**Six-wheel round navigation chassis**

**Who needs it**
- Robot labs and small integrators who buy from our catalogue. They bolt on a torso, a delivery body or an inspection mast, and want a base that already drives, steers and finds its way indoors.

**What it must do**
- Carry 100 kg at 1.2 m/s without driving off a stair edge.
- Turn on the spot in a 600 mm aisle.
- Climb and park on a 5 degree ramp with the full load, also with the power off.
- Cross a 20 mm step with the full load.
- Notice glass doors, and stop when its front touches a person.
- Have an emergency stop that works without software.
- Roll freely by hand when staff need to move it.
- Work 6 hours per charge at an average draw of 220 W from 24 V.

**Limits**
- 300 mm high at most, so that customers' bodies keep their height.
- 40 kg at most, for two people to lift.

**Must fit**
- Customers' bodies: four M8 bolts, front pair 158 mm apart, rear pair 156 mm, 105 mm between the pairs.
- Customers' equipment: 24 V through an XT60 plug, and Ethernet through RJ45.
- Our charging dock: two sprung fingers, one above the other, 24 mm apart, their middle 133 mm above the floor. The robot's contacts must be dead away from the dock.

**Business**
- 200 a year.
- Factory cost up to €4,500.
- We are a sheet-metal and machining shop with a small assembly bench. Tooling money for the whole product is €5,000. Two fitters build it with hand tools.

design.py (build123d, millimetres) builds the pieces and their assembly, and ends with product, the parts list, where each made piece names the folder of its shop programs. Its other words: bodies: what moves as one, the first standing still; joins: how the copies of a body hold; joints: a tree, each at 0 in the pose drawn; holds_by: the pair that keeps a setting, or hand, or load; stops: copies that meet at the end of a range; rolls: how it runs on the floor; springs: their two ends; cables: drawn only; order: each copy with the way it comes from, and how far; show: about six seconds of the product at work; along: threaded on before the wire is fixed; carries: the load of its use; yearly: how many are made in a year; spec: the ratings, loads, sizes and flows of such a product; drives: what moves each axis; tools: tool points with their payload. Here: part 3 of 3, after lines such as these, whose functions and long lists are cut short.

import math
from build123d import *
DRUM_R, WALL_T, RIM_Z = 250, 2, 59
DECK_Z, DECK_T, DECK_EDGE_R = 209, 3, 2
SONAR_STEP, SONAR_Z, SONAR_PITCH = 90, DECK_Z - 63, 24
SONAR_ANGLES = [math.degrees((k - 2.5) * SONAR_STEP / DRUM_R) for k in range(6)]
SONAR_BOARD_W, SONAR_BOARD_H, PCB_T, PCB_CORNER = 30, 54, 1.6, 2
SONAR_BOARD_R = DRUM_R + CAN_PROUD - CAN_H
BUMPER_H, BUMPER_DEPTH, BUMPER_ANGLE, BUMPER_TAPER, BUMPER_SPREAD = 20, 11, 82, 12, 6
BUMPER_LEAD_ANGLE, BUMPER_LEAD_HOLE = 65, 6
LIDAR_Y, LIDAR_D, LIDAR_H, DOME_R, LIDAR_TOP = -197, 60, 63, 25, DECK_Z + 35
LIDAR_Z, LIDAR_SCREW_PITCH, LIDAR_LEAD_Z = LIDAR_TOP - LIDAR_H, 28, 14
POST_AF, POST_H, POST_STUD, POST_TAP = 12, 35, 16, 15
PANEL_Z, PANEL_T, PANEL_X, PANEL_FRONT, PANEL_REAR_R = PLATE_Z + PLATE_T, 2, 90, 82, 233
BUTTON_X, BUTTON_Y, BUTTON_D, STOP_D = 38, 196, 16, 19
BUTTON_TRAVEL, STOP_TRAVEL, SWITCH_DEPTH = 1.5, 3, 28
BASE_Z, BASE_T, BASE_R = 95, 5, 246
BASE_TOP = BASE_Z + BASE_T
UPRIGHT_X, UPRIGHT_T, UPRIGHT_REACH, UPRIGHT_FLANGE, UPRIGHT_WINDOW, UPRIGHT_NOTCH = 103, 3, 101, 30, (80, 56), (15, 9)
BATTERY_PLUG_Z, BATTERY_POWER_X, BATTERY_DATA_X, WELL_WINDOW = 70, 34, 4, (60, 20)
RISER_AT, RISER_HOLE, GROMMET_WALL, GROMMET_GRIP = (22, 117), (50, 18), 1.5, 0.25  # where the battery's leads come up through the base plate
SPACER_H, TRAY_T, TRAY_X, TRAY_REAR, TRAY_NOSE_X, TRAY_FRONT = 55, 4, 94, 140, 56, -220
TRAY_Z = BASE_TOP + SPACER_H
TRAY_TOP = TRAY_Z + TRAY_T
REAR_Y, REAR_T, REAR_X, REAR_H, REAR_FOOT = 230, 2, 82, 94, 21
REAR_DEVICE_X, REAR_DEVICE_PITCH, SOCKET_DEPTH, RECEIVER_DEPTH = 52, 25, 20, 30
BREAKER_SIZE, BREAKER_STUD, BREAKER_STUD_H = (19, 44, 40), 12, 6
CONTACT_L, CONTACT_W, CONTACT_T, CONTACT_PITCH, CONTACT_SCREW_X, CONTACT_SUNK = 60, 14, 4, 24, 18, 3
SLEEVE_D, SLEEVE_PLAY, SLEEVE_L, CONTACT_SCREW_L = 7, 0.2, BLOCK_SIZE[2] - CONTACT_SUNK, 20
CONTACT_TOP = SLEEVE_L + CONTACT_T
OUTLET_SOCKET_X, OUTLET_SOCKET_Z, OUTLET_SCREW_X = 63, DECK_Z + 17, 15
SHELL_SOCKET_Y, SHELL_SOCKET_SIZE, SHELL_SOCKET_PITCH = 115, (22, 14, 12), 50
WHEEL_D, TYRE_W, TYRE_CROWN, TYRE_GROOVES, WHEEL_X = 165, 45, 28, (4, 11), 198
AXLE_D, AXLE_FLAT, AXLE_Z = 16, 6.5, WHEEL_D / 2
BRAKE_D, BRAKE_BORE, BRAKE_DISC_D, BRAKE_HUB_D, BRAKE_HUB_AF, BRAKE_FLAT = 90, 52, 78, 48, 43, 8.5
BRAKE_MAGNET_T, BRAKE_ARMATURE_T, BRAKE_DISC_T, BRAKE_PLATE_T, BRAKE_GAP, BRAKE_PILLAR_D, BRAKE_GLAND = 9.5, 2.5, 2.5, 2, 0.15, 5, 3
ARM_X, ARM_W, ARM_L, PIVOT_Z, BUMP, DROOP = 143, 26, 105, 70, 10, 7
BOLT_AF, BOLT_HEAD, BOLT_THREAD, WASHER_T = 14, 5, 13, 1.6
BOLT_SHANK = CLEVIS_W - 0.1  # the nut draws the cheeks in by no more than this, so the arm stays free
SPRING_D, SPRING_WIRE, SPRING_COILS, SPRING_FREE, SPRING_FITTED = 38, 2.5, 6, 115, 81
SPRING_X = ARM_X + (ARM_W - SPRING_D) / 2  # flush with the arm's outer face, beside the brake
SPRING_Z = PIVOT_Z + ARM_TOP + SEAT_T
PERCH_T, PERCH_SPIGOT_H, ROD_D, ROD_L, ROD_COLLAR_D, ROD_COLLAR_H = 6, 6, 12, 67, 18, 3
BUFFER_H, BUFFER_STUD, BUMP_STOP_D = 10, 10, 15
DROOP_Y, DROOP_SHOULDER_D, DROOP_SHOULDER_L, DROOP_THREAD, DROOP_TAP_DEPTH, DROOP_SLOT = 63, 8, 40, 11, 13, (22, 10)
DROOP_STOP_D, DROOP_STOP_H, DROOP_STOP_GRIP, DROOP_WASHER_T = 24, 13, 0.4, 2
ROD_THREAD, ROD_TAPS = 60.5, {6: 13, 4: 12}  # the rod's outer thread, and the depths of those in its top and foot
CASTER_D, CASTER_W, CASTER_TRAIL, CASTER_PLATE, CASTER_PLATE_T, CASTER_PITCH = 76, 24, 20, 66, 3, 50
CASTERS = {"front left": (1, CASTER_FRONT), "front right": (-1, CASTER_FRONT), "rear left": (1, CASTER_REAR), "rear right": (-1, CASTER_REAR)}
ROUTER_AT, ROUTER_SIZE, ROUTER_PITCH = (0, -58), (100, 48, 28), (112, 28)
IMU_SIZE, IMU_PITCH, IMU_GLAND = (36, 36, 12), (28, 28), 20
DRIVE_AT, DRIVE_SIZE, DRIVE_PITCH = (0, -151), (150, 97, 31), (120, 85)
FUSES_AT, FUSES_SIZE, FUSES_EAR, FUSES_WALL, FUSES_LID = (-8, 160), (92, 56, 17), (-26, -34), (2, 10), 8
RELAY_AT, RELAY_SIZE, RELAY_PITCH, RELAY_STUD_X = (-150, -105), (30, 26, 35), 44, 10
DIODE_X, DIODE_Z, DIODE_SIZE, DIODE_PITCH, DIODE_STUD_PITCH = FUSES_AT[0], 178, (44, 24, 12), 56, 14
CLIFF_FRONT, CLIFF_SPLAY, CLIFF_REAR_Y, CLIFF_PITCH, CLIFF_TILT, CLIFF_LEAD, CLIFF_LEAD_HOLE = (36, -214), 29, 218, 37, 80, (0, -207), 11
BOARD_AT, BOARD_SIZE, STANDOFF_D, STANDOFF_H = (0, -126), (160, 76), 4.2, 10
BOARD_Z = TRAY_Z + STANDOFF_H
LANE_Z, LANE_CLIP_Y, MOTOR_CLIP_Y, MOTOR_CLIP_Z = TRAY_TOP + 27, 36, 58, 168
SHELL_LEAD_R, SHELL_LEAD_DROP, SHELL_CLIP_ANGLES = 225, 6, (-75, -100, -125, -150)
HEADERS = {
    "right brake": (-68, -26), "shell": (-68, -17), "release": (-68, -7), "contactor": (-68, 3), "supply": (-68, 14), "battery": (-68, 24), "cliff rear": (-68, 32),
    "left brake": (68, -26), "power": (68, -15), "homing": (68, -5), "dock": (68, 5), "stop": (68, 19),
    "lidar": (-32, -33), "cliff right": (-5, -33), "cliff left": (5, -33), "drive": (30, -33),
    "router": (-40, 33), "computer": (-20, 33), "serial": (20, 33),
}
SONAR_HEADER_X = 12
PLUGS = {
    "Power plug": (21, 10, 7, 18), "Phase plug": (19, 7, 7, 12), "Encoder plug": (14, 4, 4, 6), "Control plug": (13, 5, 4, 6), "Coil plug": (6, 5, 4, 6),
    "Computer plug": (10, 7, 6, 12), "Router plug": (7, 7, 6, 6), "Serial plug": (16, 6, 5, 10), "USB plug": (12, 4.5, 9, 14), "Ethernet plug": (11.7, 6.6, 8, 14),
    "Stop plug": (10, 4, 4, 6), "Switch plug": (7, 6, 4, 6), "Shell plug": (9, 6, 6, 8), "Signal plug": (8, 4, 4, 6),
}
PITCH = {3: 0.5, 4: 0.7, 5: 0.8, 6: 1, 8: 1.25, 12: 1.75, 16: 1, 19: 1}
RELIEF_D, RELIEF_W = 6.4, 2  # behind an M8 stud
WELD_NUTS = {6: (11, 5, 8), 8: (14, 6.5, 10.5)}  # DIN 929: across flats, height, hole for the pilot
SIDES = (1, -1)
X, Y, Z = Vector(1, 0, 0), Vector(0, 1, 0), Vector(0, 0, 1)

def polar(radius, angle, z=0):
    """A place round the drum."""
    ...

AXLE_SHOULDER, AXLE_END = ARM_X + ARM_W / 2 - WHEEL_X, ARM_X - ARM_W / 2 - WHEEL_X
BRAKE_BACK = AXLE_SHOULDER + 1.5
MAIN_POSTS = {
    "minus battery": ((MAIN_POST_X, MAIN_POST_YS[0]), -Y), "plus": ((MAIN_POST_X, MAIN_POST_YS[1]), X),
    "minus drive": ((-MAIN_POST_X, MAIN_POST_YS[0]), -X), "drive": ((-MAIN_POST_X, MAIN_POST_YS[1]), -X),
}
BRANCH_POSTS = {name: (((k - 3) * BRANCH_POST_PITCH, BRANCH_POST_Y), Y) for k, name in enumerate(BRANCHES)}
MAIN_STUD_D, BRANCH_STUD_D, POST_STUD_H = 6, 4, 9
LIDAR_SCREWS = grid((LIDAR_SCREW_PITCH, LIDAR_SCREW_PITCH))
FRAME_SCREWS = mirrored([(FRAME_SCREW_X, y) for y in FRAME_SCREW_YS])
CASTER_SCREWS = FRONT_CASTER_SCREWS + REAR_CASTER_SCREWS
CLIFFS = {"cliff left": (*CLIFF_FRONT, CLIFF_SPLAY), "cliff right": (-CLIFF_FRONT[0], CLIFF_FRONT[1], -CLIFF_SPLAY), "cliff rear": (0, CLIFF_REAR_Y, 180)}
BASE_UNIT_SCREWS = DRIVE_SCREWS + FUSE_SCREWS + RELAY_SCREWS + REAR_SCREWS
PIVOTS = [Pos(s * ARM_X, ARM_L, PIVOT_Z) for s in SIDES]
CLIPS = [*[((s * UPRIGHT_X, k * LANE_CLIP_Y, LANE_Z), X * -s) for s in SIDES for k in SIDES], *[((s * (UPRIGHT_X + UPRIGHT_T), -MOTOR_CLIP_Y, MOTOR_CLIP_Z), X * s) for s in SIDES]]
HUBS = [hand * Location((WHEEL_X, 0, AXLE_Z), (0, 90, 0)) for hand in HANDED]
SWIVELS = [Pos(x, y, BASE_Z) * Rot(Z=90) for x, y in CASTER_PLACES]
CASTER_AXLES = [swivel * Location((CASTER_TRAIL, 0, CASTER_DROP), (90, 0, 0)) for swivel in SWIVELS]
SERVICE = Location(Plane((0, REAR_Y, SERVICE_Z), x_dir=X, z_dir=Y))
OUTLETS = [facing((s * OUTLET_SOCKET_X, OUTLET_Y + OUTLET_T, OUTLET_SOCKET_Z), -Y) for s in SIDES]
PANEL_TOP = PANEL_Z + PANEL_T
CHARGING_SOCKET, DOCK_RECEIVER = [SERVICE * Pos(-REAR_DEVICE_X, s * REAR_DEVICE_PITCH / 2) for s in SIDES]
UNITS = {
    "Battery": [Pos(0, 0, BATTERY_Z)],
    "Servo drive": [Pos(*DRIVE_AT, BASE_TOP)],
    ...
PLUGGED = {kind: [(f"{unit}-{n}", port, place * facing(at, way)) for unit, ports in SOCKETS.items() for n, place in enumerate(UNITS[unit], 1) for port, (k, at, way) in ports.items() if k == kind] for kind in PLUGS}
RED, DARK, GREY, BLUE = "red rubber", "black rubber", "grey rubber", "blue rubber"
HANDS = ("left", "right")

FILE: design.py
# Rails
#   24 V battery, BMS and breaker 80 A: battery -> 90 A plug -> breaker -> plus stud of the fuse block; minus -> its minus bus. 10 mm2.
#   24 V drive, fuse 60 A: -> drive relay -> 90 A plug of the servo drive. 10 mm2. The motors draw 26 A at their rating and 46 A at their peak.
#   24 V control, fuse 7.5 A: -> control board, 3.3 A behind its own fuse of 5 A. Its main switch feeds the computer (24 V, 1.5 A),
#     the brakes (24 V, 0.5 A each) and its rails of 12 V 2 A (lidar, router), 5 V 1 A (sonars, cliff sensors, dock receiver) and 3.3 V.
#   24 V user, fuse 10 A: -> XT60 outlet.
#   Charge, fuse 20 A: the socket and the dock contact each feed it through one half of the charge diode. So both are dead without a charger,
#     and either charges a robot that is off or flat. The dock switches itself on when its sprung contacts are pushed in.
# Stop
#   The stop switch's two contacts and the release switch's break contact hold the servo drive's run and forward inputs high, without the processor.
#     When run falls the drive brakes the motors. 1.4 to 2.3 s later a timer on the control board cuts the drive relay, the precharge and the brake coils.
#   The brakes close by their springs, with 8 N m each; 100 kg on 5 degrees asks 4.7. So a stop, a flat battery or the power button parks the robot.
#     The processor also closes them at a standstill, and when the drive loses its voltage or its CAN link.
#   The safety edge pulls down only the forward input: the drive brakes and refuses to go ahead, and the same timer runs unless the processor holds it to back off.
#   The release switch's make contact feeds the brake coils from ahead of the main switch: it frees the wheels with the power off, or the stop or the edge pressed.
#     It needs the breaker on, and a charger if the battery is flat. While it is latched the motors get no power.
#   Before the drive relay closes, the processor charges the drive's capacitors through a switch and a 22 ohm PTC, for 0.5 s at most, and reads their voltage.
# Limits that drive and controller keep, for 100 kg with its centre from 40 ahead of the middle to 55 behind it and 200 over the plate at most
#   Torque: 8 N m a wheel, in driving, in stopping and at the brakes alike. The front casters lift at 9.2 with the load at its rear limit, and at 16.8 with it in the middle.
#     The peak is kept for sills. It speeds up at 0.5 m/s2, and stops at 2.5 m/s2 at most, at 1.45 with the full load.
#   Speed: 1.2 m/s with up to 40 kg, falling to 0.9 with 100 kg. With 50 ms of delay it then stops in 350 and 325, within the cliff sensors' warning of 370.
#     The full load goes 1.2 m/s only in zones that the map marks as free of drops. 0.5 m/s on slopes and at sills, and 0.3 m/s backward.
# Loads and inputs
#   Hub motors: servo drive, 15 A rated and 30 A peak each, by a phase lead and an encoder lead, both through the hollow axle.  Brakes: the control board's high-side switch, by a lead each.
#   Servo drive: CAN, run, forward and precharge from the control board.  Relay coil: its low-side switch.  Battery's BMS: its RS-485.  Computer: its serial port.
#     The RS-485 and CAN lines have a TVS array at their header; the serial port's transceiver has its own protection.
#   Stop, power and release switches, three cliff sensors, dock receiver: its inputs.  The sense lead, with 10k in its lug, reads the dock's voltage ahead of the diode.
#   Six sonar boards and the safety edge: one chain, whose plug under the control panel parts the shell from the chassis.
#   Inertial unit: USB of the computer.  Lidar, computer and the user's RJ45: the router.
# Leads on studs end in ring lugs, under rubber boots on breaker, relay and diode, and those on the boards in keyed plugs; neither is drawn
LANE_END, CORE_SHIFT, HEAVY, HEAVY_SHIFT, HEAVY_BEND = TRAY_REAR + 6, 2, 6.5, 5, 20
LANES = {"cliff rear": -77, "battery": -81, "supply": -86, "release": -92, "shell": -98, "stop": 80, "dock": 86, "homing": 92, "power": 98}
LIDAR_LANE_X, USER_LANE_X, ETHERNET_Y, DRIVE_LANE_X, DRIVE_LANE_Z = 58, -71, -2, 3.8 - UPRIGHT_X, 131
LUG_Z, RELAY_LUG_Z, RISE_Y = BASE_TOP + FUSES_SIZE[2] + POST_STUD_H / 2, BASE_TOP + RELAY_SIZE[2] + 4, FUSES_AT[1] + FUSES_SIZE[1] / 2 + 9
MOTOR_LEADS = {"phase": (5.5, -2, 16.5), "encoder": (3.5, 2.8, 11)}  # diameter, height in the axle, radius of the turn out of it
LOOP_Y, BRAKE_LEAD_X = -33, 128  # the motor's leads rise here, ahead of the spring, and their bends let the arm swing


def lead(d, finish, *corners):
    """A cable laid in straight runs, with round bends at the corners."""
    points = [Vector(*c) for c in corners]
    ways = [(b - a).normalized() for a, b in zip(points, points[1:])]
    slopes = [0, *(math.tan(math.radians(a.get_angle(b)) / 2) for a, b in zip(ways, ways[1:])), 0]
    room = [(b - a).length / max(s + t, 1e-6) for a, b, s, t in zip(points, points[1:], slopes, slopes[1:])]
    through = [(points[0], ways[0])]
    for k, corner in enumerate(points[1:-1], 1):
        before, after, radius = ways[k - 1], ways[k], min(3.6 * d, room[k - 1], room[k])
        middle = corner + (after - before).normalized() * radius * (math.hypot(1, slopes[k]) - 1)
        through += [(corner - before * radius * slopes[k], before), (middle, (before + after).normalized()), (corner + after * radius * slopes[k], after)]
    through.append((points[-1], ways[-1]))
    apart = [step for step, following in zip(through, through[1:]) if (following[0] - step[0]).length > 0.5] + through[-1:]
    return {"d": d, "finish": finish, "through": [["chassis", list(p), list(way)] for p, way in apart]}


def tail(unit, port):
    """Where the cable leaves a plug."""
    return next((place * Pos(Z=PLUGS[kind][3])).position for kind, plugs in PLUGGED.items() for u, p, place in plugs if (u, p) == (unit, port))


def moved(point, x=None, y=None, z=None):
    return Vector(*(old if new is None else new for old, new in zip(point, (x, y, z))))


def header(name, z=LANE_Z):
    """From a header of the control board up to z."""
    foot = Vector(*BOARD_AT, BOARD_Z + PCB_T) + Vector(*HEADERS[name])
    return [foot, moved(foot, z=z)]


def lane(name, end):
    """From a header out at 45 degrees, and along the tray's edge to the rear."""
    foot, top = header(name)
    out = Vector(LANES[name], top.Y + abs(LANES[name] - top.X), top.Z)
    return [foot, top, out, moved(out, y=end)]


def lug(name):
    """A ring lug on a stud of the fuse block."""
    (at, way), d = (MAIN_POSTS[name], MAIN_STUD_D) if name in MAIN_POSTS else (BRANCH_POSTS[name], BRANCH_STUD_D)
    return Vector(*FUSES_AT, LUG_Z) + Vector(*at) + way * d / 2


def riser(name, z):
    """From z down behind the fuse block, and into one of its small bays."""
    return [moved(lug(name), y=RISE_Y, z=z), moved(lug(name), y=RISE_Y), lug(name)]


def diode_lug(k):
    """A ring lug that hangs from a stud of the charge diode: -1 the socket's, 0 the fuse's, 1 the dock's."""
    return Vector(DIODE_X + k * DIODE_STUD_PITCH, REAR_Y - REAR_T - DIODE_SIZE[2] - POST_STUD_H / 2, DIODE_Z - BRANCH_STUD_D / 2)


def sonar_header(angle, side):
    return polar(SONAR_BOARD_R - PCB_T - 2, angle, SONAR_Z) + polar(side * SONAR_HEADER_X, angle + 90)

def power_leads():
    battery, drive = tail("Battery-1", "power"), tail("Servo drive-1", "power")
    lower, upper = [(SERVICE * Pos(REAR_DEVICE_X, s * BREAKER_STUD, -BREAKER_SIZE[2] - BREAKER_STUD_H)).position for s in SIDES]
    plus, minus = [battery + X * s * HEAVY_SHIFT for s in SIDES]
    yield lead(HEAVY, RED, plus, moved(plus, y=RISER_AT[1]), moved(plus, y=RISER_AT[1], z=upper.Z), upper - Y * HEAVY_BEND, upper)
    yield lead(HEAVY, DARK, minus, moved(minus, y=RISER_AT[1]), moved(lug("minus battery"), y=RISER_AT[1]), lug("minus battery"))
    yield lead(HEAVY, RED, lower, moved(lower, y=lug("plus").Y), lug("plus"))
    # The drive's pair runs forward between the battery and the right upright; plus passes the relay
    inner, outer = [Vector(RELAY_AT[0] + s * RELAY_STUD_X, RELAY_AT[1] - MAIN_STUD_D / 2, RELAY_LUG_Z) for s in SIDES]
    plus, minus = [drive + Y * s * HEAVY_SHIFT for s in SIDES[::-1]]
    bow, x = inner - Y * HEAVY_BEND, drive.X - HEAVY_BEND - 1
    along = lambda name, z: [lug(name), moved(lug(name), x=DRIVE_LANE_X), (DRIVE_LANE_X, UPRIGHT_REACH + 5, z)]
    yield lead(HEAVY, RED, *along("drive", RELAY_LUG_Z), moved(bow, x=DRIVE_LANE_X), bow, inner)
    yield lead(HEAVY, RED, outer, outer - Y * HEAVY_BEND, moved(plus, x=x - 2 * HEAVY_SHIFT), plus)
    yield lead(HEAVY, DARK, *along("minus drive", DRIVE_LANE_Z), (DRIVE_LANE_X, -UPRIGHT_REACH - 15, DRIVE_LANE_Z), (x, DRIVE_AT[1] + 6, DRIVE_LANE_Z), moved(minus, x=x), minus)
    # Charging: the upper dock contact and the socket's upper core are plus
    low, high = [(SERVICE * Pos(CONTACT_SCREW_X, s * CONTACT_PITCH / 2, CONTACT_TOP - CONTACT_SCREW_L)).position for s in SIDES]
    socket, outlet_back = (CHARGING_SOCKET * Pos(Z=-SOCKET_DEPTH)).position, (OUTLETS[0] * Pos(Z=-20)).position
    plus, minus = [socket + Z * s * CORE_SHIFT for s in SIDES]
    yield lead(4, RED, high, high - Y * 14, diode_lug(1) - Z * 14, diode_lug(1))
    yield lead(4, DARK, low, low - Y * 12, lug("minus dock") + Y * 12, lug("minus dock"))
    yield lead(3, RED, plus, plus - Y * 12, plus + Vector(16, -6, 14), diode_lug(-1) - Z * 18, diode_lug(-1))
    yield lead(3, DARK, minus, minus - Y * 12, lug("minus charger") + Y * 8, lug("minus charger"))
    yield lead(4, RED, diode_lug(0), moved(diode_lug(0), z=LUG_Z), lug("charge"))
    # The user's outlet and the control board each have a plus and a minus core
    for finish, s, pole in ((RED, -1, ""), (DARK, 1, "minus ")):
        pin, z = outlet_back + X * s * CORE_SHIFT, LANE_Z - 10 - s * CORE_SHIFT
        yield lead(3, finish, pin, moved(pin, y=LANE_END + 12), moved(pin, y=LANE_END + 12, z=z), *riser(pole + "user", z))
        foot, top, out, end = lane("supply", LANE_END + 24 - s * CORE_SHIFT)
        along, across = Y * s * CORE_SHIFT, X * s * 1.5
        yield lead(2.5, finish, foot + along, top + along, out + across + along / 4, end + across, *riser(pole + "control", LANE_Z - 10))


def motor_leads():
    """Out of the axle and the brake, forward and up, through the clip on the upright, and on to the drive and the control board."""
    mouth = WHEEL_X + AXLE_END

    def swinging(hand, cable):
        return {**cable, "through": [[f"{hand} arm" if at[1] > LOOP_Y / 2 or at[2] < BASE_TOP else body, at, way] for body, at, way in cable["through"]]}

    for hand, s, hub in zip(HANDS, SIDES, HUBS):
        for job, (d, lift, radius) in MOTOR_LEADS.items():
            x, z, plug = s * (mouth - radius), AXLE_Z + lift, tail("Servo drive-1", f"{hand} {job}")
            fall = Vector(x, -MOTOR_CLIP_Y - 26) if job == "phase" else Vector(s * (TRAY_X + 6), plug.Y)
            end = [moved(fall, z=MOTOR_CLIP_Z), moved(fall, z=plug.Z), moved(plug, x=x)] if job == "phase" else [(x, plug.Y + 40, MOTOR_CLIP_Z), moved(fall, z=MOTOR_CLIP_Z), moved(fall, z=plug.Z)]
            yield swinging(hand, lead(d, DARK, (s * (WHEEL_X - 1), 0, z), (x, 0, z), (x, LOOP_Y, z), (x, LOOP_Y, MOTOR_CLIP_Z), *end, plug))
        gland, (foot, top) = (hub * Pos(-BRAKE_D / 2 - BRAKE_GLAND, 0, BRAKE_BACK + BRAKE_MAGNET_T / 2)).position, header(f"{hand} brake")
        x = s * BRAKE_LEAD_X
        laid = lead(3, GREY, (s * (ARM_X + ARM_W / 2), LOOP_Y, MOTOR_CLIP_Z), (x, 12 - MOTOR_CLIP_Y, MOTOR_CLIP_Z), (x, top.Y + 40, MOTOR_CLIP_Z), moved(top, x=x), top, foot)
        yield {**laid, "through": [[f"{hand} arm", list(gland), list(Z)], *laid["through"]]}


def shell_leads():
    """The sensors' chain goes back under the deck and up through the hatch, where it is plugged in after the shell is on."""
    first, last, z = sonar_header(SONAR_ANGLES[0], -1), sonar_header(SONAR_ANGLES[-1], 1), DECK_Z - DECK_T - SHELL_LEAD_DROP
    drop, plug = first - polar(14, SONAR_ANGLES[0] + 90), tail("Shell socket-1", "lead")
    clips = [polar(SHELL_LEAD_R, a, z) + polar(s * 24, a + 90) for a in SHELL_CLIP_ANGLES for s in SIDES]
    yield lead(3.5, GREY, first, drop, moved(drop, z=z), *clips, (-55, BUTTON_Y - 12, z), (plug.X, LANE_END - 8, plug.Z + 12), plug + Z * 12, plug)
    back = (UNITS["Shell socket"][0] * Pos(0, SHELL_SOCKET_SIZE[1] / 2, SHELL_SOCKET_SIZE[2] / 2)).position
    yield lead(3.5, GREY, *lane("shell", LANE_END - 20), (LANES["shell"], LANE_END, LANE_Z + 9), (USER_LANE_X, LANE_END, LANE_Z + 9), moved(back, y=LANE_END), back)
    for a, b in zip(SONAR_ANGLES, SONAR_ANGLES[1:]):
        yield lead(3.5, GREY, sonar_header(a, 1), polar((SONAR_BOARD_R - PCB_T - 2) / math.cos(math.radians(b - a) / 2), (a + b) / 2, SONAR_Z), sonar_header(b, -1))
    yield lead(3, DARK, *[polar(r, BUMPER_LEAD_ANGLE, z) for r, z in ((DRUM_R, RIM_Z + BUMPER_H / 2), (BASE_R - 10, RIM_Z + BUMPER_H / 2), (BASE_R - 10, SONAR_Z))], last)


def signal_leads():
    data, control, under = tail("Battery-1", "data"), tail("Servo drive-1", "control"), TRAY_Z - 10
    yield lead(3, GREY, *lane("battery", LANE_END + 6), (LANES["battery"], LANE_END + 6, under), moved(data, y=RISER_AT[1], z=under), moved(data, y=RISER_AT[1]), data)
    coil, (foot, top) = tail("Relay-1", "coil"), header("contactor", LANE_Z - 6)
    yield lead(3, GREY, foot, top, moved(top, x=coil.X), moved(coil + Y * 12, z=top.Z), coil + Y * 12, coil)
    stud = diode_lug(1) + (X + Z) * BRANCH_STUD_D / 2
    yield lead(2, RED, *lane("dock", LANE_END), (LANES["dock"], LANE_END + 20, stud.Z), moved(stud, x=LANES["dock"]), stud)
    receiver = (DOCK_RECEIVER * Pos(Z=-RECEIVER_DEPTH)).position
    yield lead(3, GREY, *lane("homing", receiver.Y - 18), (RISER_AT[0], receiver.Y - 18, TRAY_TOP + 6), moved(receiver - Y * 18, x=receiver.X + 20), receiver - Y * 18, receiver)
    for name, switch in (("power", tail("Push switch-1", "lead")), ("release", tail("Push switch-2", "lead"))):
        yield lead(3, GREY, *lane(name, BUTTON_Y), moved(switch, z=LANE_Z), switch)
    stop = tail("Stop switch-1", "lead")
    yield lead(3, RED, *lane("stop", LANE_END), (0, LANE_END, LANE_Z), moved(stop, z=LANE_Z), stop)
    # The front cliff sensors' leads go down through tray and base plate; the rear one's follows the battery's
    for n, (name, (x, *_)) in enumerate(CLIFFS.items(), 1):
        cliff, back = tail(f"Cliff sensor-{n}", "lead"), Plane(UNITS["Cliff sensor"][n - 1]).z_dir
        if x:
            mouth, hole = header(name)[0] + Z * 3, Vector(*CLIFF_LEAD) + X * math.copysign(CORE_SHIFT, x)
            yield lead(3, GREY, mouth, moved(hole, z=mouth.Z), moved(hole, z=cliff.Z + 10), cliff + back * 12, cliff)
        else:
            hole = Vector(BATTERY_DATA_X + 10, RISER_AT[1], under + 5)
            yield lead(3, GREY, *lane(name, LANE_END + 12), (LANES[name], LANE_END + 12, hole.Z), hole, moved(hole, z=BATTERY_PLUG_Z), cliff + back * 30, cliff)
    yield lead(3.5, GREY, *header("drive"), moved(control + X * 22, z=LANE_Z), control + X * 22, control)
    for d, name, port in ((3, "serial", "serial"), (4, "computer", "power")):
        yield lead(d, DARK, *header(name, tail("Computer-1", port).Z), tail("Computer-1", port))
    router, usb = tail("Router-1", "power"), tail("Computer-1", "usb")
    yield lead(3, DARK, *header("router"), moved(header("router")[1], x=router.X - 11), router - X * 11, router)
    yield lead(3, DARK, (IMU_GLAND, 0, TRAY_TOP + IMU_SIZE[2] / 2), moved(usb, y=0), usb)
    left, right = [Vector(s * (LIDAR_D / 2 + 6), LIDAR_Y, LIDAR_Z + LIDAR_LEAD_Z) for s in SIDES]
    yield lead(3, DARK, *header("lidar", right.Z), right + Vector(-14, 22), right - X * 14, right)
    lidar, user, outlet_plug = tail("Router-1", "lidar"), tail("Router-1", "user"), tail("Ethernet outlet-1", "lead")
    yield lead(5, BLUE, tail("Router-1", "lan"), tail("Computer-1", "lan"))
    yield lead(5, BLUE, lidar, moved(lidar, y=ETHERNET_Y), (-USER_LANE_X, ETHERNET_Y, lidar.Z), (-USER_LANE_X, ROUTER_AT[1] + 20, lidar.Z), (LIDAR_LANE_X, ROUTER_AT[1] - 20, left.Z), moved(left, x=LIDAR_LANE_X), left)
    yield lead(5, BLUE, user, moved(user, y=ETHERNET_Y), (USER_LANE_X, ETHERNET_Y, user.Z), (USER_LANE_X, LANE_END + 12, user.Z), moved(outlet_plug, y=LANE_END + 12), outlet_plug)


CABLES = [*power_leads(), *motor_leads(), *shell_leads(), *signal_leads()]

# ================================================================ product
def named(piece, count, first=1):
    return [f"{piece}-{n}" for n in range(first, first + count)]


def made(folder, material, finish, **more):
    return {"folder": folder, "material": material, "finish": finish, **more}


def bought(name, finish, material, grams, **more):
    return {"bought": name, "finish": finish, "material": material, "grams": grams, **more}


def thread(d, start, end, male=False):
    return {"male": male, "d": d, "pitch": PITCH[d], "from": list(start), "to": list(end)}


def put(names, way=Z, travel=260):
    return {"put": [names] if isinstance(names, str) else names, "from": list(way), "travel": travel}


def plugs_of(*units):
    """The steps that plug these units."""
    return [put(f"{kind}-{n}", Plane(place).z_dir, PLUGS[kind][2] + 1) for kind, plugs in PLUGGED.items() for n, (unit, _, place) in enumerate(plugs, 1) if unit.startswith(units)]


STEEL, SHEET, BAR = "mild steel S235", "aluminium 5052-H32", "aluminium 6061-T6"
WHITE, BLACK, SATIN = "#f2f2f0 paint", "#1c1c1c paint", "#35322d paint"
MOTOR = "servo hub motor 6.5 inch, 24 V 250 W, 15 N m peak, direct drive, with 1024-line magnetic encoder and spring-applied brake 8 N m, 24 V 12 W"
CASTER = "swivel castor 3 inch, 66 mm plate, double ball race, 60 kg"
LIDAR = "hemispherical 3D lidar, 60 x 63 mm, 12 V 8 W, Ethernet"
STOP = "emergency stop switch 19 mm, latching, twist to release, 2 NC, 24 V 3 A"
PUSH = "flush metal push switch 16 mm, latching, 1 NO + 1 NC, 24 V 3 A"
SONAR = "ultrasonic transducer 16 mm, 40 kHz"
STATOR_PARTS = ["Motor axle", "Motor stator", "Motor winding", "Motor sensor board", "Cover bearing inner ring", "Rim bearing inner ring", "Brake magnet", "Brake armature"]
ROTOR_PARTS = ["Motor rim", "Motor magnet ring", "Motor cover", "Motor encoder ring", "Motor seal", "Cover bearing outer ring", "Rim bearing outer ring", "Brake disc", "Tyre"]


def stator(n):
    return [f"{part}-{n}" for part in STATOR_PARTS]


def rotor(n):
    return [f"{part}-{n}" for part in ROTOR_PARTS] + named("Motor cover screw", 6, 6 * n - 5)


def droop_stop(n):
    return [f"Droop {part}-{n}" for part in ("screw", "washer", "stop")]


def wheel_module(n, side):
    """The steps that build one arm with its motor and clevis."""
    return {"group": f"wheel module {n}", "steps": [
        put(f"Swing arm-{n}"), put(f"Pivot bush-{2 * n - 1}", X, 20), put(f"Pivot bush-{2 * n}", -X, 20), put(f"Spring seat-{n}", Z, 20),
        put(f"Clevis-{n}", Z, 100), put(f"Pivot bolt-{n}", X * side, 70), put(f"Pivot washer-{n}", X * -side, 20), put(f"Pivot nut-{n}", X * -side, 20),
        put(named("Clevis dowel", 2, 2 * n - 1), Z, 15),
        put(stator(n) + rotor(n), X * side, 60), put(f"Axle cap-{n}", -Z, 20), put(named("Axle cap screw", 4, 4 * n - 3), -Z, 30)]}


def cliff_module(n):
    back = Plane(UNITS["Cliff sensor"][n - 1]).z_dir
    steps = [put(f"Cliff bracket-{n}"), put(f"Cliff sensor-{n}", back, 40), put(named("Cliff sensor screw", 2, 2 * n - 1), back, 40), *plugs_of(f"Cliff sensor-{n}")]
    return [{"group": f"cliff {n}", "steps": steps}, put(f"@cliff {n}", -Z, 110)]


def sonar_module(n):
    eyes = [f"{part}-{k}" for k in (2 * n - 1, 2 * n) for part in ("Transducer", "Transducer horn")]
    out = polar(1, SONAR_ANGLES[n - 1])
    return [put(named("Sonar bezel", 2, 2 * n - 1), out, 20),
            {"group": f"sonar {n}", "steps": [put(f"Sonar board-{n}"), put(eyes[:2], out, 10), put(eyes[2:], out, 10)]},
            put(f"@sonar {n}", -out, 25)]


RUN = 700

product = {
    "name": "Six-wheel round navigation chassis",
    "yearly": 200,
    "pieces": {
        "Drum wall": made("drum_wall", SHEET, WHITE),
        "Deck": made("deck", SHEET, WHITE),
        "Rear housing": made("rear_housing", SHEET, WHITE),
        "Lidar trim": made("lidar_trim", SHEET, WHITE),
        "Sonar bezel": made("sonar_bezel", "rubber EPDM", "black rubber"),
        "Sonar board": made("sonar_board", "FR4", "green"),
        "Post": made("post", "stainless steel 303", "stainless steel", threads=[thread(8, (0, 0, -RELIEF_W), (0, 0, -POST_STUD), True), thread(8, (0, 0, POST_H), (0, 0, POST_H - POST_TAP))]),
        "Payload plate": made("payload_plate", STEEL, SATIN),
        "Control panel": made("control_panel", STEEL, SATIN),
        "Base plate": made("base_plate", STEEL, BLACK),
        "Upright": made("upright", STEEL, BLACK),
        "Gusset": made("gusset", STEEL, BLACK),
        "Upper frame": made("upper_frame", STEEL, BLACK),
        "Battery well": made("battery_well", SHEET, BLACK),
        "Battery strap": made("battery_strap", STEEL, "zinc steel"),
        "Battery pad": made("battery_pad", "foam", "black foam"),
        "Electronics tray": made("electronics_tray", SHEET, "aluminium"),
        "Lidar bracket": made("lidar_bracket", SHEET, "aluminium"),
        "Rear panel": made("rear_panel", STEEL, BLACK),
        "Outlet bracket": made("outlet_bracket", STEEL, BLACK),
        "Contact block": made("contact_block", "phenolic laminate", "black plastic"),
        "Charging contact": made("charging_contact", "brass C260", "nickel"),
        "Control board": made("control_board", "FR4", "green"),
        "Swing arm": made("swing_arm", BAR, "aluminium"),
        "Caster seat": made("caster_seat", BAR, "aluminium"),
        "Cliff bracket": made("cliff_bracket", STEEL, BLACK),
        "Axle cap": made("axle_cap", BAR, "aluminium"),
        "Clevis": made("clevis", BAR, "aluminium"),
        "Pivot bolt": made("pivot_bolt", "alloy steel 42CrMo4", "blackened steel", threads=[thread(8, (0, 0, -BOLT_SHANK - RELIEF_W), (0, 0, -BOLT_SHANK - BOLT_THREAD), True)]),
        "Spring seat": made("spring_seat", BAR, "aluminium"),
        "Spring perch": made("spring_perch", BAR, "aluminium", threads=[thread(12, (0, 0, -PERCH_SPIGOT_H), (0, 0, PERCH_T))]),
        "Spring rod": made("spring_rod", "free-cutting steel 11SMnPb30", "zinc steel", threads=[thread(12, (0, 0, ROD_THREAD - ROD_L), (0, 0, -ROD_L), True)]),
        "Suspension spring": made("suspension_spring", "spring steel", "blackened steel"),
        "Motor axle": bought(MOTOR, "steel", "steel", 170),
        "Motor stator": bought(MOTOR, "#b9a23a paint", "steel", 720),
        "Motor winding": bought(MOTOR, "copper", "copper", 400),
        "Motor sensor board": bought(MOTOR, "#1d7a45 plastic", "FR4", 10),
        "Cover bearing inner ring": bought(MOTOR, "steel", "steel", 22),
        "Cover bearing outer ring": bought(MOTOR, "steel", "steel", 47),
        "Rim bearing inner ring": bought(MOTOR, "steel", "steel", 10),
        "Rim bearing outer ring": bought(MOTOR, "steel", "steel", 22),
        "Motor magnet ring": bought(MOTOR, "nickel", "steel", 430),
        "Motor rim": bought(MOTOR, "aluminium", "aluminium", 500),
        "Motor cover": bought(MOTOR, BLACK, "aluminium", 130),
        "Motor encoder ring": bought(MOTOR, "#3b2f2a plastic", "ferrite", 10),
        "Motor seal": bought(MOTOR, "black rubber", "rubber NBR", 4),
        "Motor cover screw": bought(MOTOR, "zinc steel", "steel", 1),
        "Tyre": bought(MOTOR, "black rubber", "rubber", 400),
        "Brake magnet": bought(MOTOR, "zinc steel", "steel", 500),
        "Brake armature": bought(MOTOR, "blackened steel", "steel", 80),
        "Brake disc": bought(MOTOR, "#6b5a45 plastic", "bakelite", 15),
        "Caster plate": bought(CASTER, "zinc steel", "steel", 130),
        "Caster fork": bought(CASTER, "zinc steel", "steel", 130),
        "Caster hub": bought(CASTER, "#55585a plastic", "PA6", 55),
        "Caster tread": bought(CASTER, "#8f928a plastic", "TPU", 45),
        "Pivot bush": bought("flanged plain bearing 10 x 12 x 12, PTFE-lined bronze", "bronze", "bronze", 5),
        "Bump stop": bought(f"rubber buffer {BUMP_STOP_D} x {BUFFER_H} with M4 x {BUFFER_STUD} stud", "black rubber", "rubber", 4, threads=[thread(4, (0, 0, 0), (0, 0, BUFFER_STUD), True)]),
        "Droop stop": bought(f"rubber buffer ring {DROOP_STOP_D} x {DROOP_STOP_H} for an {DROOP_SHOULDER_D} mm bolt, 70 Shore A", "black rubber", "rubber", 6),
        "Droop screw": bought(f"shoulder screw ISO 7379 {DROOP_SHOULDER_D} x {DROOP_SHOULDER_L}, M6", "blackened steel", "steel", 23, threads=[thread(6, (0, 0, -DROOP_SHOULDER_L), (0, 0, -DROOP_SHOULDER_L - DROOP_THREAD), True)]),
        "Droop washer": bought("large washer ISO 7093 M8", "zinc steel", "steel", 6),
        **{name: bought(f"weld nut DIN 929 M{d}", BLACK, "steel", grams, threads=[thread(d, (0, 0, -0.8), (0, 0, WELD_NUTS[d][1]))]) for name, d, grams in (("Caster nut", 6, 3), ("Post nut", 8, 6))},
        "Cable clip": bought("push-mount flat cable clip 29 x 5.6, for a 4.8 hole", "white plastic", "PA6", 1),
        "Lead grommet": bought("rubber sleeve grommet 3 x 6", "black rubber", "rubber", 0.2),
        "Battery grommet": bought("oval rubber sleeve grommet for a 50 x 18 slot", "black rubber", "rubber", 2),
        "Cliff lead grommet": bought("rubber sleeve grommet 8 x 11", "black rubber", "rubber", 0.5),
        "Shell lead clip": bought("self-adhesive cable clip 16 x 16, for a 4 mm lead", "white plastic", "PA6", 0.7),
        "Contact sleeve": bought("spacer sleeve 7 x 4.3 x 9", "brass", "brass", 1.8),
        "Battery": bought("lithium battery pack 24 V 55 Ah with 80 A protection board (BMS), thermistor and RS-485", "#27499c plastic", "ABS", 7000),
        "Servo drive": bought("dual hub servo drive 24 V, 2 x 15 A, 30 A peak, CAN, with a run input that brakes both motors and a forward limit input that leaves reverse free", "#25272a paint", "aluminium", 430),
        "Computer": bought("fanless navigation computer 9-36 V 30 W", "#25272a paint", "aluminium", 750),
        "Router": bought("industrial router, 5 Ethernet ports, 12 V 4 W", "#44474b paint", "steel", 210),
        "Inertial unit": bought("inertial measurement unit, USB, 5 V", "aluminium", "aluminium", 30),
        "Fuse block": bought("fuse block with minus bus and walled studs, one 60 A bolt-down and three blade fuses, 32 V 100 A", "black plastic", "PA6", 170),
        "Fuse block lid": bought("snap-on cover of the fuse block", "black plastic", "PC", 18),
        "Relay": bought("DC power relay 80 A, coil 24 V 2 W", "black plastic", "PA6", 70),
        "Charge diode": bought("dual ideal diode module, common cathode, 60 V 2 x 30 A, 3 milliohm, leakage 10 uA", "black plastic", "PA6", 35),
        "Breaker": bought("rocker circuit breaker switch 32 V DC 80 A, snap-in", "black plastic", "PA6", 75),
        "Dock receiver": bought("infrared docking receiver M16, 38 kHz, 5 V, with lead", "black plastic", "PC", 8, threads=[thread(16, (0, 0, 0), (0, 0, -24), True)]),
        "Shell socket": bought("flanged socket, 4 poles, 3 A, keyed, with lead", "black plastic", "PA6", 5),
        "Charging socket": bought("charging socket 16 mm, 2 shrouded female contacts, 20 A, keyed", "nickel", "brass", 18, threads=[thread(16, (0, 0, 0), (0, 0, -14), True)]),
        "Cliff sensor": bought("infrared time-of-flight distance sensor, 2 degree beam, 0.2 to 8 m, 250 Hz, switching output set to 0.7 m, 5 V 0.35 W", "black plastic", "ABS", 5),
        "Power outlet": bought("panel socket XT60, 24 V 30 A", "black plastic", "PA6", 10, threads=[thread(3, (s * OUTLET_SCREW_X, 0, 0), (s * OUTLET_SCREW_X, 0, -8)) for s in SIDES]),
        "Ethernet outlet": bought("panel coupler RJ45", "black plastic", "ABS", 12, threads=[thread(3, (s * OUTLET_SCREW_X, 0, 0), (s * OUTLET_SCREW_X, 0, -8)) for s in SIDES]),
        "Lidar body": bought(LIDAR, "#44484a paint", "aluminium", 215, threads=[thread(3, (x, y, 0), (x, y, 7)) for x, y in LIDAR_SCREWS]),
        "Lidar dome": bought(LIDAR, "#060606 plastic", "PC", 25),
        "Transducer": bought(SONAR, "aluminium", "aluminium", 2),
        "Transducer horn": bought(SONAR, "#2a2a2a plastic", "ABS", 0.3),
        "Safety edge": bought("self-adhesive safety edge switch 20 x 11, 715 long, sealed ends, 8k2 end resistor", "#2b2d2e rubber", "rubber EPDM", 160),
        "Stop switch": bought(STOP, "stainless steel", "stainless steel", 25, threads=[thread(19, (0, 0, 0), (0, 0, -16), True)]),
        "Stop mushroom": bought(STOP, "#c0282a paint", "aluminium", 8),
        "Stop switch nut": bought("panel nut M19x1", "nickel", "brass", 3, threads=[thread(19, (0, 0, 0), (0, 0, 3))]),
        "Push switch": bought(PUSH, "stainless steel", "stainless steel", 14, threads=[thread(16, (0, 0, 0), (0, 0, -16), True)]),
        "Push button": bought(PUSH, "stainless steel", "stainless steel", 3),
        "Panel nut": bought("panel nut M16x1", "nickel", "brass", 3, threads=[thread(16, (0, 0, 0), (0, 0, 3))]),
        "Power plug": bought("keyed power plug XT90, 2 poles, 90 A", "#e0b020 plastic", "PA6", 15),
        "Phase plug": bought("keyed motor plug, 3 poles, 60 A", "#3f9b4f plastic", "PA6", 8),
        "Computer plug": bought("keyed terminal plug, 2 poles, 8 A", "#3f9b4f plastic", "PA6", 3),
        "Router plug": bought("angled DC plug, 2 poles, 2 A", "black plastic", "PVC", 3),
        "Serial plug": bought("latching RS-232 plug", "black plastic", "PA6", 3),
        "USB plug": bought("USB-A plug", "black plastic", "PVC", 4),
        "Ethernet plug": bought("RJ45 plug with boot", "#2f6fb5 plastic", "PC", 3),
        **{f"{job} plug": bought(f"keyed {job.lower()} plug, {poles} poles, 3 A", "white plastic", "PA6", 1) for job, poles in (("Encoder", 8), ("Control", 6), ("Coil", 2), ("Stop", 4), ("Switch", 4), ("Shell", 4), ("Signal", 3))},
        "Tray spacer": bought("hexagon spacer M5 x 55, male-female", "zinc steel", "steel", 22, threads=[thread(5, (0, 0, 0), (0, 0, -7), True), thread(5, (0, 0, SPACER_H), (0, 0, SPACER_H - 10))]),
        "Plate screw": {"bought": "ISO10642 M8x16", "finish": "blackened steel"},
        **{name: {"bought": size, "finish": "stainless steel"} for name, size in (("Panel screw", "ISO7380 M4x6"), ("Trim screw", "ISO7380 M3x6"), ("Outlet screw", "ISO7380 M3x8"))},
        **{name: {"bought": size, "finish": "brass"} for name, size in (("Contact screw", "ISO10642 M4x20"), ("Contact washer", "ISO7089 M4"), ("Contact nut", "ISO4032 M4"))},  # a lug lies between sleeve and washer
        # Threads that have no lock nut or spring washer get medium thread locker; the axle cap screws take 4 N m
        **{name: {"bought": size} for size, names in {
            "ISO10642 M6x16": ["Frame screw", "Rod screw"], "ISO10642 M4x20": ["Block screw"],
            "ISO7380 M6x14": ["Caster screw"], "ISO7380 M4x10": ["Diode screw"], "ISO7380 M5x8": ["Well screw"], "ISO7380 M5x10": ["Tray screw"],
            "ISO7380 M4x8": ["Base unit screw", "Outlet bracket screw", "Bracket screw"], "ISO7380 M4x6": ["Tray unit screw", "Strap screw"],
            "ISO7380 M3x5": ["Cliff sensor screw"], "ISO7380 M3x6": ["Cliff bracket screw", "Inertial unit screw", "Board screw"], "ISO7380 M3x8": ["Lidar screw"],
            "ISO4762 M5x12": ["Clevis screw"], "ISO4762 M6x25": ["Axle cap screw"], "ISO4762 M8x25": ["Tail screw"], "ISO4035 M12": ["Perch nut"], "DIN137 M4": ["Contact spring washer"],
            "ISO10511 M4": ["Block nut", "Diode nut"], "ISO7040 M6": ["Frame nut"], "ISO7040 M8": ["Pivot nut"], "ISO7089 M8": ["Pivot washer"],
            "ISO2338 4x10": ["Clevis dowel"], "STANDOFF M3x10": ["Board standoff"],
        }.items() for name in names},
    },
    "bodies": {
        "chassis": ["Base plate-1"],
        **{f"{hand} arm": [f"Swing arm-{n}", f"Axle cap-{n}", f"Spring seat-{n}", *named("Pivot bush", 2, 2 * n - 1), *named("Axle cap screw", 4, 4 * n - 3), *stator(n),
                           f"Caster seat-{n}", f"Caster plate-{n + 2}", *droop_stop(n), *named("Caster screw", 4, 4 * n + 5), *named("Tail screw", 2, 2 * n - 1)] for n, hand in enumerate(HANDS, 1)},
        **{f"{hand} wheel": rotor(n) for n, hand in enumerate(HANDS, 1)},
        **{f"{corner} fork": [f"Caster fork-{n}"] for n, corner in enumerate(CASTERS, 1)},
        **{f"{corner} roller": [f"Caster hub-{n}", f"Caster tread-{n}"] for n, corner in enumerate(CASTERS, 1)},
        "mushroom": ["Stop mushroom-1"], "power button": ["Push button-1"], "release button": ["Push button-2"],
    },
    "joins": [
        *[[upright, "Base plate-1", "weld"] for upright in named("Upright", 2)],  # MIG, stitched
        *[[f"Gusset-{n}", other, "weld"] for n in (1, 2) for other in ("Base plate-1", f"Upright-{n}")],
        *[[nut, "Base plate-1", "weld"] for nut in named("Caster nut", 8)], *[[nut, "Upper frame-1", "weld"] for nut in named("Post nut", 4)],  # projection welds
        ["Deck-1", "Drum wall-1", "weld"], ["Rear housing-1", "Deck-1", "weld"],  # TIG from inside; the seams are filled and sanded
        ["Safety edge-1", "Drum wall-1", "glue"], *[[pad, "Battery strap-1", "glue"] for pad in named("Battery pad", 2)], *[[clip, "Deck-1", "glue"] for clip in named("Shell lead clip", len(SHELL_CLIP_ANGLES))],  # their own adhesive tape
        *[[f"Pivot bush-{k + 1}", f"Swing arm-{k // 2 + 1}", "press"] for k in range(4)],
        *[[f"Clevis dowel-{k + 1}", f"Clevis-{k // 2 + 1}", "press"] for k in range(4)],
        *[[f"Spring seat-{n}", f"Swing arm-{n}", "press"] for n in (1, 2)], *[[f"Droop stop-{n}", f"Droop screw-{n}", "press"] for n in (1, 2)],
        *[[standoff, "Electronics tray-1", "press"] for standoff in named("Board standoff", 4)],  # they clinch into the sheet
        *[[bezel, "Drum wall-1", "snap"] for bezel in named("Sonar bezel", 12)],
        *[[f"Transducer-{n}", f"Sonar bezel-{n}", "press"] for n in range(1, 13)],
        *[[f"Transducer-{k + 1}", f"Sonar board-{k // 2 + 1}", "solder"] for k in range(12)],
        ["Breaker-1", "Rear panel-1", "snap"], ["Fuse block lid-1", "Fuse block-1", "snap"], ["Lead grommet-1", "Drum wall-1", "press"], ["Cliff lead grommet-2", "Electronics tray-1", "press"],
        *[[grommet, "Base plate-1", "press"] for grommet in ("Battery grommet-1", "Cliff lead grommet-1")],
        *[[f"Cable clip-{n}", f"Upright-{1 if at[0] > 0 else 2}", "snap"] for n, (at, _) in enumerate(CLIPS, 1)],
        *[[f"{kind}-{n}", unit, "press"] for kind, plugs in PLUGGED.items() for n, (unit, *_) in enumerate(plugs, 1)],  # they latch, and come out by hand
    ],
    "joints": [
        # An arm rocks only where the floor is uneven: above 0 its drive wheel rises and its caster drops
        *[{"name": f"{hand} suspension", "type": "hinge", "on": "chassis", "moves": f"{hand} arm", "at": list(pivot.position), "axis": [-1, 0, 0], "range": [-DROOP, BUMP]} for hand, pivot in zip(HANDS, PIVOTS)],
        *[{"name": f"{hand} drive", "type": "hinge", "on": f"{hand} arm", "moves": f"{hand} wheel", "at": list(hub.position), "axis": [1, 0, 0]} for hand, hub in zip(HANDS, HUBS)],
        *[{"name": f"{corner} swivel", "type": "hinge", "on": carrier, "moves": f"{corner} fork", "at": list(swivel.position), "axis": [0, 0, 1]}
          for corner, swivel, carrier in zip(CASTERS, SWIVELS, ("chassis", "chassis", "left arm", "right arm"))],
        *[{"name": f"{corner} caster", "type": "hinge", "on": f"{corner} fork", "moves": f"{corner} roller", "at": list(axle.position), "axis": list(Plane(axle).z_dir)} for corner, axle in zip(CASTERS, CASTER_AXLES)],
        {"name": "stop", "type": "slide", "on": "chassis", "moves": "mushroom", "at": [0, BUTTON_Y, PANEL_TOP], "axis": [0, 0, -1], "range": [0, STOP_TRAVEL], "holds_by": ["Stop mushroom-1", "Stop switch-1"]},
        *[{"name": job, "type": "slide", "on": "chassis", "moves": f"{job} button", "at": [s * BUTTON_X, BUTTON_Y, PANEL_TOP], "axis": [0, 0, -1], "range": [0, BUTTON_TRAVEL], "holds_by": [f"Push button-{n}", f"Push switch-{n}"]}
          for n, (job, s) in enumerate(zip(("power", "release"), SIDES), 1)],
    ],
    "stops": [stop for n, hand in enumerate(HANDS, 1) for stop in (
        {"joint": f"{hand} suspension", "at": BUMP, "between": [f"Spring seat-{n}", f"Bump stop-{n}"]},
        {"joint": f"{hand} suspension", "at": -DROOP, "between": [f"Droop stop-{n}", "Base plate-1"]})],
    "springs": [{"copy": f"Suspension spring-{n}", "from": [f"{hand} arm", [s * SPRING_X, 0, SPRING_Z]], "to": ["chassis", [s * SPRING_X, 0, SPRING_Z + SPRING_FITTED]]} for n, (hand, s) in enumerate(zip(HANDS, SIDES), 1)],
    "drives": [{"joint": f"{hand} drive", "by": [f"Motor stator-{n}", f"Motor magnet ring-{n}"], "rated": 6, "peak": 15, "speed": 280 * 6, "brake": True} for n, hand in enumerate(HANDS, 1)],
    "tools": [{"on": "Payload plate-1", "at": [0, 0, PANEL_Z], "payload_kg": 100}],
    "rolls": {"along": [0, -1, 0], "wheels": [[f"{hand} drive", f"Tyre-{n}"] for n, hand in enumerate(HANDS, 1)] + [[f"{corner} caster", f"Caster tread-{n}"] for n, corner in enumerate(CASTERS, 1)]},
    "carries": [{"on": ["Payload plate-1"], "newtons": 1000}],
    "cables": CABLES,

    "order": [
        put("Base plate-1"), put(named("Caster nut", 8)), put(named("Upright", 2)), put("Gusset-1", X, 80), put("Gusset-2", -X, 80),
        put(["Battery grommet-1", "Cliff lead grommet-1"]),
        wheel_module(1, 1), put("@wheel module 1", -Z, 120), wheel_module(2, -1), put("@wheel module 2", -Z, 120), put(named("Clevis screw", 8)),
        *[step for n, s in enumerate(SIDES, 1) for step in (
            {"group": f"droop stop {n}", "steps": [put(part, -Z, 60) for part in droop_stop(n)]}, {"put": [f"@droop stop {n}"], "path": [[0, 0, 35], [4 * s, 0, 0], [0, 0, 200]]})],
        put(named("Caster seat", 2)), put(named("Tail screw", 4)),
        *[put([f"Caster {part}-{n}" for part in ("plate", "fork", "hub", "tread")], -Z, 110) for n in range(1, 5)],
        put(named("Caster screw", len(CASTER_SCREWS)), -Z, 110),
        *[step for n in (1, 2, 3) for step in cliff_module(n)], put(named("Cliff bracket screw", 6), -Z, 110),
        {"group": "strap", "steps": [put("Battery strap-1"), put(named("Battery pad", 2), -Z, 60)]}, put("@strap"), put(named("Strap screw", 4)),
        {"group": "battery", "steps": [put("Battery well-1"), put("Battery-1")]}, put("@battery", -Z, 160), put(named("Well screw", 4), -Z, 110),
        {"group": "rear panel", "steps": [
            put("Contact block-1"), put(named("Contact sleeve", 4), Y, 20), put(named("Charging contact", 2), Y, 20), put(named("Contact screw", 4), Y, 30),
            *[put(named(part, 4), -Y, 20) for part in ("Contact washer", "Contact spring washer", "Contact nut")],
            put("Rear panel-1", -Y, 30), put(named("Block screw", 2), Y, 30), put(named("Block nut", 2), -Y, 20), put(["Breaker-1", "Charging socket-1", "Dock receiver-1"], Y, 60), put(named("Panel nut", 2, 3), -Y, 40)]},
        put("@rear panel"), put(["Servo drive-1", "Fuse block-1", "Relay-1"]),
        put(named("Base unit screw", len(BASE_UNIT_SCREWS))), put("Fuse block lid-1"),
        put("Charge diode-1"), put(named("Diode screw", 2), Y, 60), put(named("Diode nut", 2), -Y, 30),
        *[{"put": step["put"], "path": [[0, 14, 0], [0, 0, -110]]} for step in plugs_of("Battery")], *plugs_of("Servo drive", "Relay"),
        put(named("Tray spacer", 6)),
        {"group": "lidar", "steps": [put("Lidar bracket-1"), put(["Lidar body-1", "Lidar dome-1"]), put(named("Lidar screw", 4), -Z, 40)]},
        {"group": "tray", "steps": [
            put("Electronics tray-1"), put(named("Board standoff", 4), -Z, 20), put("Cliff lead grommet-2"), put(["Control board-1", "Computer-1", "Router-1", "Inertial unit-1"]),
            put(named("Board screw", 4) + named("Tray unit screw", 8) + named("Inertial unit screw", 4)), put("@lidar"), put(named("Bracket screw", 4)), *plugs_of("Computer", "Router")]},
        put("@tray"), put(named("Tray screw", 6)), *[put(f"Cable clip-{n}", way, 7) for n, (_, way) in enumerate(CLIPS, 1)],
        put(named("Suspension spring", 2)),
        {"group": "upper frame", "steps": [
            put("Upper frame-1"), put(named("Post nut", 4), -Z, 20), put(named("Spring rod", 2), -Z, 20), put(named("Rod screw", 2)),
            put(named("Perch nut", 2), -Z, 80), put(named("Spring perch", 2), -Z, 80), put(named("Bump stop", 2), -Z, 20),
            put("Outlet bracket-1"), put("Shell socket-1"), put(named("Outlet bracket screw", 2)), put(["Power outlet-1", "Ethernet outlet-1"], Y, 30), put(named("Outlet screw", 4), -Y, 20), *plugs_of("Ethernet outlet")]},
        put("@upper frame"), put(named("Frame screw", len(FRAME_SCREWS))),
        *[{"put": [f"Frame nut-{n}"], "path": [[0, 0, -12], [math.copysign(DRUM_R, x), 0, 0]]} for n, (x, _) in enumerate(FRAME_SCREWS, 1)],
        {"group": "shell", "steps": [put("Drum wall-1"), put("Deck-1"), put("Rear housing-1"), put("Lead grommet-1", polar(-1, BUMPER_LEAD_ANGLE), 10), put("Safety edge-1", -Y, 260),
                                     put(named("Shell lead clip", len(SHELL_CLIP_ANGLES)), -Z, 160), *[step for n in range(1, 7) for step in sonar_module(n)]]},
        put("@shell"), *plugs_of("Shell socket"), put(named("Post", 4)), put("Lidar trim-1"), put(named("Trim screw", 4)),
        put("Payload plate-1"), put(named("Plate screw", 4)),
        {"group": "panel", "steps": [
            put("Control panel-1"), put(["Stop switch-1", "Stop mushroom-1"]), *[put([f"Push switch-{n}", f"Push button-{n}"]) for n in (1, 2)],
            put(["Stop switch nut-1", *named("Panel nut", 2)], -Z, 40), *plugs_of("Stop switch", "Push switch")]},
        put("@panel"), put(named("Panel screw", 4)),
    ],
    "show": [
        {"move": {"power": BUTTON_TRAVEL}, "seconds": 0.4},
        {"move": {"roll": RUN}, "seconds": 2.5},
        {"move": {"roll": RUN - 4 * CASTER_TRAIL, **{f"{corner} swivel": 180 * side for corner, (side, _) in CASTERS.items()}}, "seconds": 1.2},
        {"move": {"roll": 0}, "seconds": 1.6},
        {"move": {"stop": STOP_TRAVEL}, "seconds": 0.3},
    ],
    "spec": {"size": [2 * DRUM_R, 2 * DRUM_R + BUMPER_DEPTH, 265], "grams": 30000, "volts": 24, "watts": 220, "run_hours": 6},
}
